## Background
Shops that run large machining centres need to hold end mills, drills and reamers with plain round shanks. They already own ER collets to DIN 6499 and want one rigid collet chuck on a BT50 shank. It should leave the box ready for a 25 mm end mill.

## Goals
- Hold h6 shanks of 25 mm as supplied, and of 3 to 26 mm with other DIN 6499 collets of one size.
- Withstand a cutting force of 3 kN at the edge of a 25 mm mill standing 65 mm out.
- Run out no more than 0.01 mm where the collet is held.
- Run at 8,000 rpm, balanced to G6.3.
- Carry 30 l/min of coolant at 70 bar to the tool's own channels, losing under 5 bar.
- Set tool length over at least 20 mm for 25 mm shanks, which are usually 56 mm long, without removing the pull stud.

## Constraints
- Shank to JIS B 6339 BT50, form AD: 7:24 taper, 69.85 mm at the gauge line and 101.8 mm long; 100 mm flange, 3 to 38 mm ahead of that line; M24 pull stud. The drawbar pulls 17 to 25 kN.
- Front of the holder at least 90 mm ahead of the flange, to clear clamps, and at most 165 mm from the gauge line.
- At most 85 mm across ahead of the flange.
- At most 8 kg without tool and stud, for the tool changer.
- Tightened at the bench with DIN 1810 A 68-75 hook spanners or torque heads, set to 175 N·m.
- Works among wet chips and water-based coolant; stored oiled.
- 2,000 a year, at a works cost of 90 euros or less.
- Made by a precision toolmaking shop. It can only grind after hardening, and it cannot grind threads.

**Design reasoning**

## Which collet, and how far out

The shank range picks the collet size. ER32 ends at 20 mm, and ER50 starts well above 3 mm. ER40 covers 3 to 26 mm, so the seat is 8 degrees a side and 40 mm across at its mouth, and the nut runs on M50 x 1.5.

The worst load is 3 kN at the mill's tip, 65 mm ahead of the holder. At the mill's edge it also makes 3 kN x 12.5 mm = 37.5 N·m of torque. Every millimetre of projection lengthens the lever. The shortest front that still clears the clamps once the nut has drawn in is about 132 mm from the gauge line; the longest allowed is 165. I take 145, which leaves some clearance and puts the tip 210 mm out.

The nose between flange and nut sets much of the stiffness. At 76 mm across it adds 0.011 mm of bending at the tip: F/(3EI) x (172³ − 110.5³), with I = 1.6 million mm⁴. Carrying the 64.5 mm neck right back to the flange would double that. Going to the permitted 85 mm would save only 0.004 mm, add about half a kilogram and use up all the side clearance. The 76 mm nose stays.

At the neck the thread relief leaves a ring 47.8 mm outside and 34.4 mm inside. With the tip 99.5 mm ahead of it, the bending stress is 298 N·m / 7,850 mm³ = 38 MPa. The relief's notch about doubles that to 76 MPa, reversed at every turn. The nut's 26 kN adds 26,000 N / 860 mm² = 30 MPa of steady pull, and the spreading collet about 70 MPa round the ring. This steel's core bears some 300 MPa of reversed bending, so the neck holds.

## Clamping force and nut travel

The nut presses a 30 degree cone on the collet's head and drives the collet into its seat. With friction at 0.1, thread pitch, thread friction and cone friction act on arms of 0.24, 2.8 and 3.7 mm. So 175 N·m gives 175 / 6.7 = 26 kN along the axis. The seat turns this into 26 / tan 13.7° = 107 kN around the shank, and the head adds 26 / tan 35.7° = 36 kN. At 140 kN in all, the shank slips at 140 x 0.1 x 12.5 = 175 N·m, over four times the cutting torque.

A nut with a ball race would lose the cone's friction and give about 57 kN. The force isn't needed, and the race would eat into the cost aim, so the nut is one plain piece.

The collet has to close by 1 mm. That takes 0.5 / tan 8° = 3.6 mm of collet travel, plus 0.5 / tan 30° = 0.9 mm of nut travel over the head: 4.4 mm, or three turns. From first contact the nut has 5.1 mm before its lip reaches the mouth and 5.5 mm before its rim reaches the nose.

That travel leaves an open gap behind the nut where chips could reach the thread. A 65 mm skirt on the nut therefore slides over the 64.5 mm neck. It overlaps by 4 mm at first contact and by more as the nut tightens.

The nut's rim is 75 mm, the top of the spanner's range and almost level with the nose. Six slots, 11 mm wide and 4.5 mm deep, take the hook, which pushes with 175 / 0.035 = 5 kN.

## Getting the collet back out

The nut must also pull the collet from its seat. A concentric lip with enough grip would need the 41 mm head squeezed by 2.5 mm to get it in, far more than its 1 mm of working closure. I bore the lip at 40.5 mm, 1 mm off-centre. The head hooks under at one side and needs only about 0.5 mm of squeeze to click through. At the deep side, marked by a drilled dot, 1.25 mm of lip overlaps the head. A 0.4 mm ramp, which lets the collet tip out again, leaves 0.85 mm flat for pulling.

The off-centre bore makes the nut heavy on one side by 1,288 mm² x 2.3 mm x 1 mm, or 23 g·mm. G6.3 at 8,000 rpm allows about 50 for the whole holder. Two 4 mm holes under the skirt, with the dot, take back all but about 1 g·mm.

## A length stop that carries coolant

An open collet leaks through its slits, so coolant has to pass from the stop straight into the tool. The stop is a hollow M22 x 1.5 screw behind the collet, with a 90 degree seat 22.5 mm across in its face. The shank's chamfer, or the end of a large shank, closes this seat, and the tool's channels open inside it.

Coolant must not creep round the screw either. A seal on its head would have to follow 25 mm of adjustment, and the well behind the collet is only 17 mm long. I put a bought 14 x 2 O-ring on a long tail instead, in a reamed 18 mm bore behind the thread. Stretched into its groove, the ring is squeezed 15 to 16%.

The screw's hole is 6.2 mm. At 30 l/min the water runs at 16.6 m/s, a velocity head of 1.4 bar; with entry, exit and wall friction I expect about 3 bar. A 5 mm hole would lose about 7. A 6 mm hex key fits both ends, so the stop is set through the collet or through a drilled pull stud.

The head is 23.5 mm across and passes inside the collet even when that is closed to 24. It is 10 mm long, so the stop serves shanks that go in 36 to 61 mm. With a 6 mm head, and the screw 4 mm shorter, that would be 40 to 65 mm, and the usual 56 mm shank would have only 16 mm of setting. At the short end 9 mm of full thread still holds.

## Steel, furnace and the order of cuts

**Body.** The taper wears at every tool change while the core takes shock, so I use case-hardening steel 20MnCr5. Bar thick enough for the 100 mm flange weighs over 14 kg at this length and more than half becomes chips, but at 2,000 a year that is easier to carry than forging dies. Everything is turned, drilled, tapped and slotted before carburising, with the threads masked. The piece is blackened, then taper, seat and gripping faces are ground. The taper needs a relief at the flange for the wheel.

**Nut and stop screw.** Both are turned from 42CrMo4 and hardened. The nut's pressing cone is ground, with a recess behind it for the wheel to run out. The stop screw's through hole guides the broach for its sockets.

**Collet.** Slitting comes last, because a slit ring would spring under the grinding wheel. This shop can only grind hardened steel, so I turn the collet from soft spring steel bar, harden and temper it, grind it as a solid ring and slit it with a 1 mm abrasive wheel. That is slower than sawing, and the wheel's heat must not soften the fingers: slits and hardness are to be tested on trial collets before release.

## Going together

The O-ring goes onto the stop screw, which enters through the collet seat. In its groove the ring is 18.6 mm across and clears the 20.5 mm thread bore. The collet clicks into the nut, and the nut screws onto the nose until the collet just sits. Run-out is checked on a test pin.

## Against the brief

- Shanks: met. The collet takes 25 mm and closes to 24; the 29 mm well clears 26 mm shanks.
- Cutting force: to be tested. Nut friction could bring the slip torque down to an estimated 120 N·m.
- Run-out: to be tested. The nut's threads stay as cut, so it has some play.
- Balance: to be tested on finished holders.
- Coolant flow and loss: to be tested; about 3 bar expected where the shank meets the stop. Missed in plain collets for shanks too short to reach it.
- Length setting: met for travel. The usual 56 mm shank can go in 36 to 56 mm and so has 56 − 36 = 20 mm. Shanks of 61 mm or more have 25 mm. The stud stays in place. At 36 mm the rear 10 mm of the collet holds nothing, so grip and run-out have to be tested there.
- BT50 shank and stud: met in its sizes; the drawbar's pull on the stud thread is to be tested.
- Front ahead of flange: met, 107 mm, and 103 mm with the collet fully closed, where 90 mm is needed. From the gauge line: met, 145 mm.
- Width ahead of flange: met, 76 mm along the nose and 84 mm where its 4 mm root radius meets the flange.
- Mass: met, 6.7 kg of the 8 kg allowed.
- Bench tools: met for fit; the 175 N·m is to be tested.
- Wet service: to be tested. Black oxide protects only while oiled.
- Cost: not costed. Bar stock, a plain nut and one bought part serve it, but the works cost must be worked out against the 90 euros before release.

Some limits remain. With collets that close below 24 mm, the stop must stay behind the collet, so it serves only shanks that go in 50 mm or more. Shanks thinner than 6.2 mm enter the stop's hole. A shank that stands off the stop leaks coolant and needs a sealed collet. Most shanks under 20 mm are too short to reach it, so this stays open: sealed collets must be specified for them, or the buyer asked to do without their coolant. The usual spanner for a 63 mm ER40 nut doesn't fit this one. At full closure only 0.7 mm of nut travel is left at the mouth, and 0.35 mm of flat lip still draws the collet.

design.py (build123d, millimetres) builds the pieces and their assembly, and ends with product, the parts list, where each made piece names the folder of its shop programs. Its other words: bodies: what moves as one, the first standing still; joins: how the copies of a body hold; joints: a tree, each at 0 in the pose drawn; holds_by: the pair that keeps a setting, or hand, or load; stops: copies that meet at the end of a range; order: each copy with the way it comes from, and how far; show: about six seconds of the product at work; stands: false if it is held, hung or bolted down; mounted: what a wall, door or bench holds; comes_out: pulls right out; part_of: the larger machine; yearly: how many are made in a year; spec: the ratings, loads, sizes and flows of such a product.

FILE: design.py
"""BT50 ER40 collet chuck. Every piece has its axis along z, and +z points to the tool."""
from math import radians, tan

from build123d import *


# Shank to JIS B 6339 BT50, form AD; z counts from the gauge line
GAUGE_D, TAPER_L, TAPER = 69.85, 101.8, 7 / 24
FLANGE_D, FLANGE_BACK, FLANGE_FRONT = 100, 3, 38
VEE_Z, VEE_W, VEE_ROOT_D, VEE_SLOPE = 23.2, 15, 85, tan(radians(30))
KEY_W, KEY_FLOOR, KEY_L = 25.7, 35.4, 31  # the standard's least length, from the flange's back
RUNOUT_D = 69  # the taper's wheel runs out here
STUD_D, STUD_PITCH, STUD_TAPPED, STUD_DRILLED = 24, 3, 47, 58  # M24 for a BT50 pull stud
PILOT_D, PILOT_DEPTH = 25, 13  # centres the pull stud
PASSAGE_D = 17.75  # for coolant and the stop screw's key
EDGE, BREAK, ROOT = 1, 0.5, 0.5  # chamfers, and the radius at shoulders and slot floors
POINT = 140  # angle at the bottom of drilled holes

# Nose, with the seat and thread of DIN 6499 ER40
NOSE_D, NOSE_END, NOSE_FILLET, NOSE_CHAMFER = 76, 99.5, 4, 2.5
NECK_D, FRONT = 64.5, 145  # FRONT: the faces of nut and collet
NECK_END = 109  # under the nut
THREAD_D, PITCH = 50, 1.5  # M50 x 1.5
RELIEF_W, RELIEF_DEPTH = 3, 1.1  # at the ends of outside threads and of the taper
SEAT_D, SEAT_SLOPE = 40, tan(radians(8))
WELL_D, WELL_FLOOR = 29, 74  # room for the shank's end
STOP_D, STOP_TAPPED, STOP_DRILLED = 22, 37, 42  # M22 x 1.5, below the well's floor
SEAL_D, SEAL_END, LEAD_D, LEAD_ANGLE = 18, -3, 20, 60  # reamed for the stop screw's O-ring, with a lead-in

# Collet to DIN 6499 ER40; z counts from its front
COLLET_D, COLLET_L, COLLET_BORE = 41, 46, 25  # takes h6 shanks of 25, and closes to 24
HEAD_L, HEAD_SLOPE = 7, tan(radians(30))
GROOVE_D, GROOVE_W, COLLET_GAUGE = 36.2, 4.1, 14.7  # it is SEAT_D across at COLLET_GAUGE
SLITS, SLIT_W, SLIT_DEPTH, SAW_D = 12, 1, 44, 125  # so many from each end

# Nut, DIN 6499 ER40 inside; its rim takes a DIN 1810 A 68-75 hook spanner or torque head; z counts from its front
# It has 5.1 of room past the collet's first contact, and 4.4 closes the collet by 1
NUT_D, NUT_L, NUT_FACE_D, NUT_CONE_L, NUT_CHAMFER = 75, 40, 44, 9, 1.5
WRENCH_SLOTS, WRENCH_W, WRENCH_L, WRENCH_FLOOR = 6, 11, 25, 33
DOT_D, DOT_DEPTH, DOT_Z = 2, 1.5, -33  # marks where the lip stands in furthest
SKIRT_D, SKIRT_L = 65, 10  # overlaps the neck and keeps chips from the thread
NUT_RELIEF_D, NUT_RELIEF_W = 50.5, 4
RECESS_D, RECESS_W = 44, 1.5  # room for the rim of the collet's head
LIP_D, LIP_OFFSET, LIP_FRONT, LIP_BACK = 40.5, 1, -7.3, -9.6  # the collet's head clicks through it
RAMP, RAMP_ANGLE = 0.4, 30  # on the lip's front edge: squeezes the head as the collet is tipped out
LIP_STOCK = 0.2  # left in the lip's turned bore for the off-centre cut
BALANCE_D, BALANCE_DEPTH, BALANCE_R, BALANCE_ANGLE = 4, 4, 29, 30  # two holes offset the lip's mass

# Stop screw; z counts from the face that the tool meets. It is set for shanks that go in 36 to 61
STOP_L, STOP_THREAD_END, STOP_BORE = 85, 46, 6.2
STOP_HEAD_D, STOP_HEAD_L = 23.5, 10  # the fully closed collet passes over it
CUP_D = 22.5  # a 90 degree seat that seals round the shank's end and feeds the tool's coolant holes
HEX_AF, HEX_DEPTH = 6.1, 8  # at both ends, for an ISO 2936 key of 6 through the collet or a drilled pull stud
TAIL_D, CENTRE_D, CENTRE_ANGLE = 17.8, 8, 60  # runs in the reamed bore; its centre hole leads the key in
RING_D, RING_CORD, RING_Z, GLAND_D, GLAND_W = 14, 2, -81, 14.7, 2.65  # squeezed 15%
SHANK_IN = 56  # the stop is set for a shank of this length

MOUTH = FRONT - COLLET_GAUGE  # the open collet lies in its seat
SEAT_END = MOUTH - (SEAT_D - WELL_D) / 2 / SEAT_SLOPE
STOP_Z = FRONT - SHANK_IN
VEE_ROOT_W = VEE_W - (FLANGE_D - VEE_ROOT_D) * VEE_SLOPE
KEY_END = FLANGE_BACK + KEY_L
GROOVE_END = HEAD_L + GROOVE_W
RAMP_L = RAMP / tan(radians(RAMP_ANGLE))
CUP_DEPTH = (CUP_D - STOP_BORE) / 2


def taper_r(z):
    """Radius of the 7:24 taper."""
    return (GAUGE_D + z * TAPER) / 2


def seat_r(depth):
    """Radius of the 8 degree cone, so far behind the seat's mouth."""
    return SEAT_D / 2 - depth * SEAT_SLOPE


def head_r(z):
    """Radius of the 30 degree cone of collet and nut."""
    return COLLET_D / 2 - (z + HEAD_L) * HEAD_SLOPE


def drill_tip(d, point=POINT):
    """Length of a drill's point."""
    return d / 2 / tan(radians(point / 2))


def corner(sketch, r, z):
    """The corner of a sketch at that place."""
    return sketch.vertices().sort_by_distance((r, z))[0]


def drilled(plane, d, depth, point=POINT):
    """Drills into the piece being built, against the plane's normal; depth is that of the full diameter."""
    with BuildSketch(Plane.XZ) as section:
        Polygon((0, 0), (0, -depth - drill_tip(d, point)), (d / 2, -depth), (d / 2, 0), align=None)
    add(plane * revolve(section.sketch, Axis.Z, mode=Mode.PRIVATE), mode=Mode.SUBTRACT)


def slotted(floor, end, width):
    """Mills a round-ended slot along the axis of the piece being built, from its floor outward."""
    with BuildPart() as slot:
        with BuildSketch():
            SlotOverall(2 * end, width, rotation=90)
        extrude(amount=width)
        fillet(slot.edges().group_by(Axis.Z)[0], ROOT)
    add(floor * slot.part, mode=Mode.SUBTRACT)


def make_body():
    rim, nose, neck, major, tip = FLANGE_D / 2, NOSE_D / 2, NECK_D / 2, THREAD_D / 2, taper_r(EDGE - TAPER_L)
    with BuildPart() as body:
        # Taper, flange, nose, neck and thread
        with BuildSketch(Plane.XZ) as outline:
            Polygon((0, -TAPER_L), (tip - EDGE, -TAPER_L), (tip, EDGE - TAPER_L), (taper_r(FLANGE_BACK), FLANGE_BACK),
                    (rim - EDGE, FLANGE_BACK), (rim, FLANGE_BACK + EDGE), (rim, FLANGE_FRONT - EDGE), (rim - EDGE, FLANGE_FRONT),
                    (nose, FLANGE_FRONT), (nose, NOSE_END - NOSE_CHAMFER), (nose - NOSE_CHAMFER, NOSE_END),
                    (neck, NOSE_END), (neck, NECK_END - BREAK), (neck - BREAK, NECK_END),
                    (major, NECK_END), (major, MOUTH - RELIEF_DEPTH), (major - RELIEF_DEPTH, MOUTH), (0, MOUTH), align=None)
            fillet(corner(outline, nose, FLANGE_FRONT), NOSE_FILLET)
            fillet(corner(outline, neck, NOSE_END), ROOT)
            # Groove for the tool changer
            Polygon((rim, VEE_Z - VEE_W / 2), (rim, VEE_Z + VEE_W / 2), (VEE_ROOT_D / 2, VEE_Z + VEE_ROOT_W / 2),
                    (VEE_ROOT_D / 2, VEE_Z - VEE_ROOT_W / 2), align=None, mode=Mode.SUBTRACT)
            # Round reliefs behind the flange and at the thread's end
            with Locations((RUNOUT_D / 2, FLANGE_BACK - RELIEF_W / 2), (major - RELIEF_DEPTH, NECK_END + RELIEF_W / 2)):
                SlotOverall(2 * RELIEF_W, RELIEF_W, align=(Align.MIN, Align.CENTER), mode=Mode.SUBTRACT)
        revolve(axis=Axis.Z)
        # Collet seat, well, the stop screw's thread and bore; pilot and thread for the pull stud
        with BuildSketch(Plane.XZ) as bores:
            Polygon((0, MOUTH), (0, WELL_FLOOR - STOP_TAPPED), (STOP_D / 2, WELL_FLOOR - STOP_TAPPED), (STOP_D / 2, WELL_FLOOR),
                    (WELL_D / 2, WELL_FLOOR), (WELL_D / 2, SEAT_END), (seat_r(BREAK), MOUTH - BREAK),
                    (seat_r(BREAK) + BREAK, MOUTH), align=None)
            Polygon((0, -TAPER_L), (PILOT_D / 2 + EDGE, -TAPER_L), (PILOT_D / 2, EDGE - TAPER_L), (PILOT_D / 2, PILOT_DEPTH - TAPER_L),
                    (STUD_D / 2, PILOT_DEPTH - TAPER_L), (STUD_D / 2, STUD_TAPPED - TAPER_L), (0, STUD_TAPPED - TAPER_L), align=None)
            fillet(corner(bores, WELL_D / 2, WELL_FLOOR), ROOT)
        revolve(axis=Axis.Z, mode=Mode.SUBTRACT)
        drilled(Plane.XY.offset(WELL_FLOOR), STOP_D - PITCH, STOP_DRILLED)
        drilled(Plane.XY.offset(WELL_FLOOR), LEAD_D, STOP_DRILLED, LEAD_ANGLE)
        drilled(Plane.YX.offset(TAPER_L), STUD_D - STUD_PITCH, STUD_DRILLED)
        with Locations((0, 0, WELL_FLOOR)):
            Hole(SEAL_D / 2, WELL_FLOOR - SEAL_END)
        Hole(PASSAGE_D / 2)
        # Drive slots
        for angle in (0, 180):
            slotted(Plane.XZ.rotated((0, 0, angle)).offset(KEY_FLOOR), KEY_END, KEY_W)
    return body.part


def make_nut():
    rim, skirt, major, floor = NUT_D / 2, SKIRT_D / 2, THREAD_D / 2, SKIRT_L - NUT_L
    cone_end, relief_end, lip = LIP_FRONT + RECESS_W, LIP_BACK - NUT_RELIEF_W, LIP_D / 2 - LIP_OFFSET - LIP_STOCK
    with BuildPart() as nut:
        # Outside, then skirt, thread, relief, lip, recess and cone
        with BuildSketch(Plane.XZ) as outline:
            Polygon((NUT_FACE_D / 2, 0), (rim, -NUT_CONE_L), (rim, NUT_CHAMFER - NUT_L), (rim - NUT_CHAMFER, -NUT_L),
                    (skirt + BREAK, -NUT_L), (skirt, BREAK - NUT_L), (skirt, floor), (major, floor),
                    (major, relief_end), (NUT_RELIEF_D / 2, relief_end), (NUT_RELIEF_D / 2, LIP_BACK),
                    (lip, LIP_BACK), (lip, LIP_FRONT), (RECESS_D / 2, LIP_FRONT), (RECESS_D / 2, cone_end),
                    (head_r(cone_end), cone_end), (head_r(-BREAK), -BREAK), (head_r(-BREAK), 0), align=None)
            fillet(corner(outline, skirt, floor), ROOT)
        revolve(axis=Axis.Z)
        # The lip's off-centre bore with its ramp, and the holes that balance it
        with BuildSketch(Plane.XY.offset(LIP_BACK)), Locations((-LIP_OFFSET, 0)):
            Circle(LIP_D / 2)
        extrude(amount=LIP_FRONT - LIP_BACK, mode=Mode.SUBTRACT)
        with Locations((-LIP_OFFSET, 0, LIP_FRONT - RAMP_L / 2)):
            Cone(LIP_D / 2, LIP_D / 2 + RAMP, RAMP_L, mode=Mode.SUBTRACT)
        for angle in (BALANCE_ANGLE, -BALANCE_ANGLE):
            drilled(Plane(Vector(BALANCE_R, 0, floor).rotate(Axis.Z, angle), z_dir=(0, 0, -1)), BALANCE_D, BALANCE_DEPTH)
        # Wrench slots and dot
        for k in range(WRENCH_SLOTS):
            slotted(Plane.YZ.rotated((0, 0, k * 360 / WRENCH_SLOTS)).offset(WRENCH_FLOOR), WRENCH_L, WRENCH_W)
        drilled(Plane((rim, 0, DOT_Z), z_dir=(1, 0, 0)), DOT_D, DOT_DEPTH)
    return nut.part


def make_collet():
    bore, tail = COLLET_BORE / 2, seat_r(COLLET_L - BREAK - COLLET_GAUGE)
    with BuildPart() as collet:
        # Head, groove, long cone and bore
        with BuildSketch(Plane.XZ):
            Polygon((head_r(0), 0), (COLLET_D / 2, -HEAD_L), (GROOVE_D / 2, -HEAD_L), (GROOVE_D / 2, -GROOVE_END),
                    (seat_r(GROOVE_END - COLLET_GAUGE), -GROOVE_END), (tail, BREAK - COLLET_L), (tail - BREAK, -COLLET_L),
                    (bore + BREAK, -COLLET_L), (bore, BREAK - COLLET_L), (bore, -BREAK), (bore + BREAK, 0), align=None)
        revolve(axis=Axis.Z)
        # Each saw cut makes two opposite slits, from the front and the rear in turn
        for k in range(SLITS):
            centre = SLIT_DEPTH - COLLET_L - SAW_D / 2 if k % 2 else SAW_D / 2 - SLIT_DEPTH
            with BuildSketch(Plane.XZ.rotated((0, 0, k * 180 / SLITS))), Locations((0, centre)):
                Circle(SAW_D / 2)
            extrude(amount=SLIT_W / 2, both=True, mode=Mode.SUBTRACT)
    return collet.part


def make_stop_screw():
    head, major, minor = STOP_HEAD_D / 2, STOP_D / 2, STOP_D / 2 - RELIEF_DEPTH
    tail, bore, relief = TAIL_D / 2, STOP_BORE / 2, -STOP_HEAD_L - RELIEF_W
    with BuildPart() as screw:
        # Seat, head, relief, thread, tail with its gland, centre hole and coolant hole
        with BuildSketch(Plane.XZ):
            Polygon((bore, -CUP_DEPTH), (CUP_D / 2, 0), (head, 0), (head, -STOP_HEAD_L), (minor, -STOP_HEAD_L), (minor, relief),
                    (major, relief - RELIEF_DEPTH), (major, major - tail - STOP_THREAD_END), (tail, -STOP_THREAD_END),
                    (tail, BREAK - STOP_L), (tail - BREAK, -STOP_L), (CENTRE_D / 2, -STOP_L),
                    (bore, drill_tip(CENTRE_D - STOP_BORE, CENTRE_ANGLE) - STOP_L), align=None)
            with Locations((GLAND_D / 2, RING_Z)):
                Rectangle(RING_CORD, GLAND_W, align=(Align.MIN, Align.CENTER), mode=Mode.SUBTRACT)
        revolve(axis=Axis.Z)
        # Sockets under the seat and in the tail
        for end, depth in ((0, -CUP_DEPTH - HEX_DEPTH), (-STOP_L, HEX_DEPTH)):
            with BuildSketch(Plane.XY.offset(end)):
                RegularPolygon(HEX_AF / 2, 6, major_radius=False)
            extrude(amount=depth, mode=Mode.SUBTRACT)
    return screw.part


def make_o_ring():
    with BuildPart() as ring:
        Torus((GLAND_D + SEAL_D) / 4, RING_CORD / 2)  # as stretched into its gland
    return ring.part


AXIS_Z = FLANGE_D / 2
LYING = Location((0, 0, AXIS_Z), (0, -90, 0))

if __name__ == "__main__":
    assembly = Compound(children=[
        LYING * make_body(),  # Body-1
        LYING * Location((0, 0, FRONT), (0, 0, -360 / WRENCH_SLOTS)) * make_nut(),  # Nut-1
        LYING * Location((0, 0, FRONT)) * make_collet(),  # Collet-1
        LYING * Location((0, 0, STOP_Z)) * make_stop_screw(),  # Stop screw-1
        LYING * Location((0, 0, STOP_Z + RING_Z)) * make_o_ring(),  # O-ring-1
    ])


def thread(male, d, pitch, z0, z1):
    return {"male": male, "d": d, "pitch": pitch, "from": [0, 0, z0], "to": [0, 0, z1]}


def on_axis(z):
    return [-z, 0, AXIS_Z]


OUT, IN = [-1, 0, 0], [1, 0, 0]
TOOL_TIP = FRONT + 65  # of an end mill of 25
PER_MM = 360 / PITCH
NUT_OFF = (MOUTH - (FRONT - NUT_L + SKIRT_L)) * PER_MM
STOP_IN, STOP_OFF = (WELL_FLOOR + STOP_HEAD_L - STOP_Z) * PER_MM, (WELL_FLOOR + STOP_THREAD_END - STOP_Z) * PER_MM

product = {
    "name": "BT50 ER40 collet chuck",
    "yearly": 2000,
    "part_of": "machining centre",
    "stands": False,
    "mounted": ["Body-1"],
    "pieces": {
        # Only the ground faces are bright: nose, flange faces, slots and groove root stay black
        "Body": {"folder": "body", "material": "case-hardening steel 20MnCr5", "finish": "ground steel", "inside": "blackened steel", "threads": [
            thread(True, THREAD_D, PITCH, NECK_END + RELIEF_W, MOUTH),
            thread(False, STOP_D, PITCH, WELL_FLOOR - STOP_TAPPED, WELL_FLOOR),
            thread(False, STUD_D, STUD_PITCH, PILOT_DEPTH - TAPER_L, STUD_TAPPED - TAPER_L)]},
        "Nut": {"folder": "nut", "material": "alloy steel 42CrMo4", "finish": "blackened steel", "threads": [
            thread(False, THREAD_D, PITCH, SKIRT_L - NUT_L, LIP_BACK - NUT_RELIEF_W)]},
        # Its ground cones and bore are bright
        "Collet": {"folder": "collet", "material": "spring steel", "finish": "blackened steel"},
        "Stop screw": {"folder": "stop_screw", "material": "alloy steel 42CrMo4", "finish": "blackened steel", "threads": [
            thread(True, STOP_D, PITCH, -STOP_THREAD_END, -STOP_HEAD_L - RELIEF_W)]},
        "O-ring": {"bought": f"ORING {RING_D}x{RING_CORD}", "material": "rubber NBR"},
    },
    # The collet is captive but loose in the lip: once seated it stands still while the nut turns
    "bodies": {"holder": ["Body-1"], "nut": ["Nut-1", "Collet-1"], "stop": ["Stop screw-1", "O-ring-1"]},
    "joins": [["Collet-1", "Nut-1", "snap"]],
    "joints": [
        # On a shank the nut goes up to 3 turns further in while the collet springs shut, and that preload holds it
        {"name": "nut", "type": "screw", "on": "holder", "moves": "nut", "at": on_axis(MOUTH), "axis": OUT, "pitch": PITCH,
         "range": [0, NUT_OFF], "comes_out": True, "holds_by": ["Collet-1", "Body-1"]},
        {"name": "stop", "type": "screw", "on": "holder", "moves": "stop", "at": on_axis(WELL_FLOOR), "axis": OUT, "pitch": PITCH,
         "range": [STOP_IN, STOP_OFF], "comes_out": True, "holds_by": ["O-ring-1", "Body-1"]},
    ],
    "stops": [
        # First contact of the cones; in use the clamped shank ends the travel
        {"joint": "nut", "at": 0, "between": ["Collet-1", "Body-1"]},
        {"joint": "stop", "at": STOP_IN, "between": ["Stop screw-1", "Body-1"]},
    ],
    "order": [
        {"put": ["Body-1"]},
        {"group": "stop", "steps": [{"put": ["Stop screw-1"]}, {"put": ["O-ring-1"], "from": IN, "travel": STOP_L}]},
        {"put": ["@stop"], "from": OUT, "travel": MOUTH},
        # The collet goes in at a tilt, hooked under the lip at the dot, and clicks straight
        {"group": "nut", "steps": [{"put": ["Nut-1"]}, {"put": ["Collet-1"], "from": IN, "travel": 50}]},
        {"put": ["@nut"], "from": OUT, "travel": 50},
    ],
    "show": [
        {"move": {"nut": 9 * 360}, "seconds": 2},
        {"move": {"stop": 10 * 360}, "seconds": 1.5},
        {"move": {"nut": 0, "stop": 0}, "seconds": 2.5},
    ],
    "spec": {
        "size": [TAPER_L + FRONT, FLANGE_D, FLANGE_D],
        "grams": 6700,
        "mates": [["Body-1", "BT50 holder"], ["Body-1", "BT50 stud seat"], ["Body-1", "ER40 chuck"],
                  ["Collet-1", "ER40 collet"], ["Nut-1", "ER40 nut"]],
        # The cutting force acts on the tool's tip, and reaches the body through shank and clamped collet
        "loads": [{"joint": "nut", "newton_metres": 175}, {"on": "Body-1", "newtons": 3000, "way": [0, 1, 0], "at": on_axis(TOOL_TIP)},
                  {"in": "Body-1", "bar": 70}],
        # The outlet is the stop screw's seat: set against the shank, it keeps the coolant from the collet's slits
        "flows": [{"of": "coolant", "bar": 70, "in": on_axis(EDGE - TAPER_L), "out": on_axis(STOP_Z - EDGE), "bore": STOP_BORE}],
    },
}
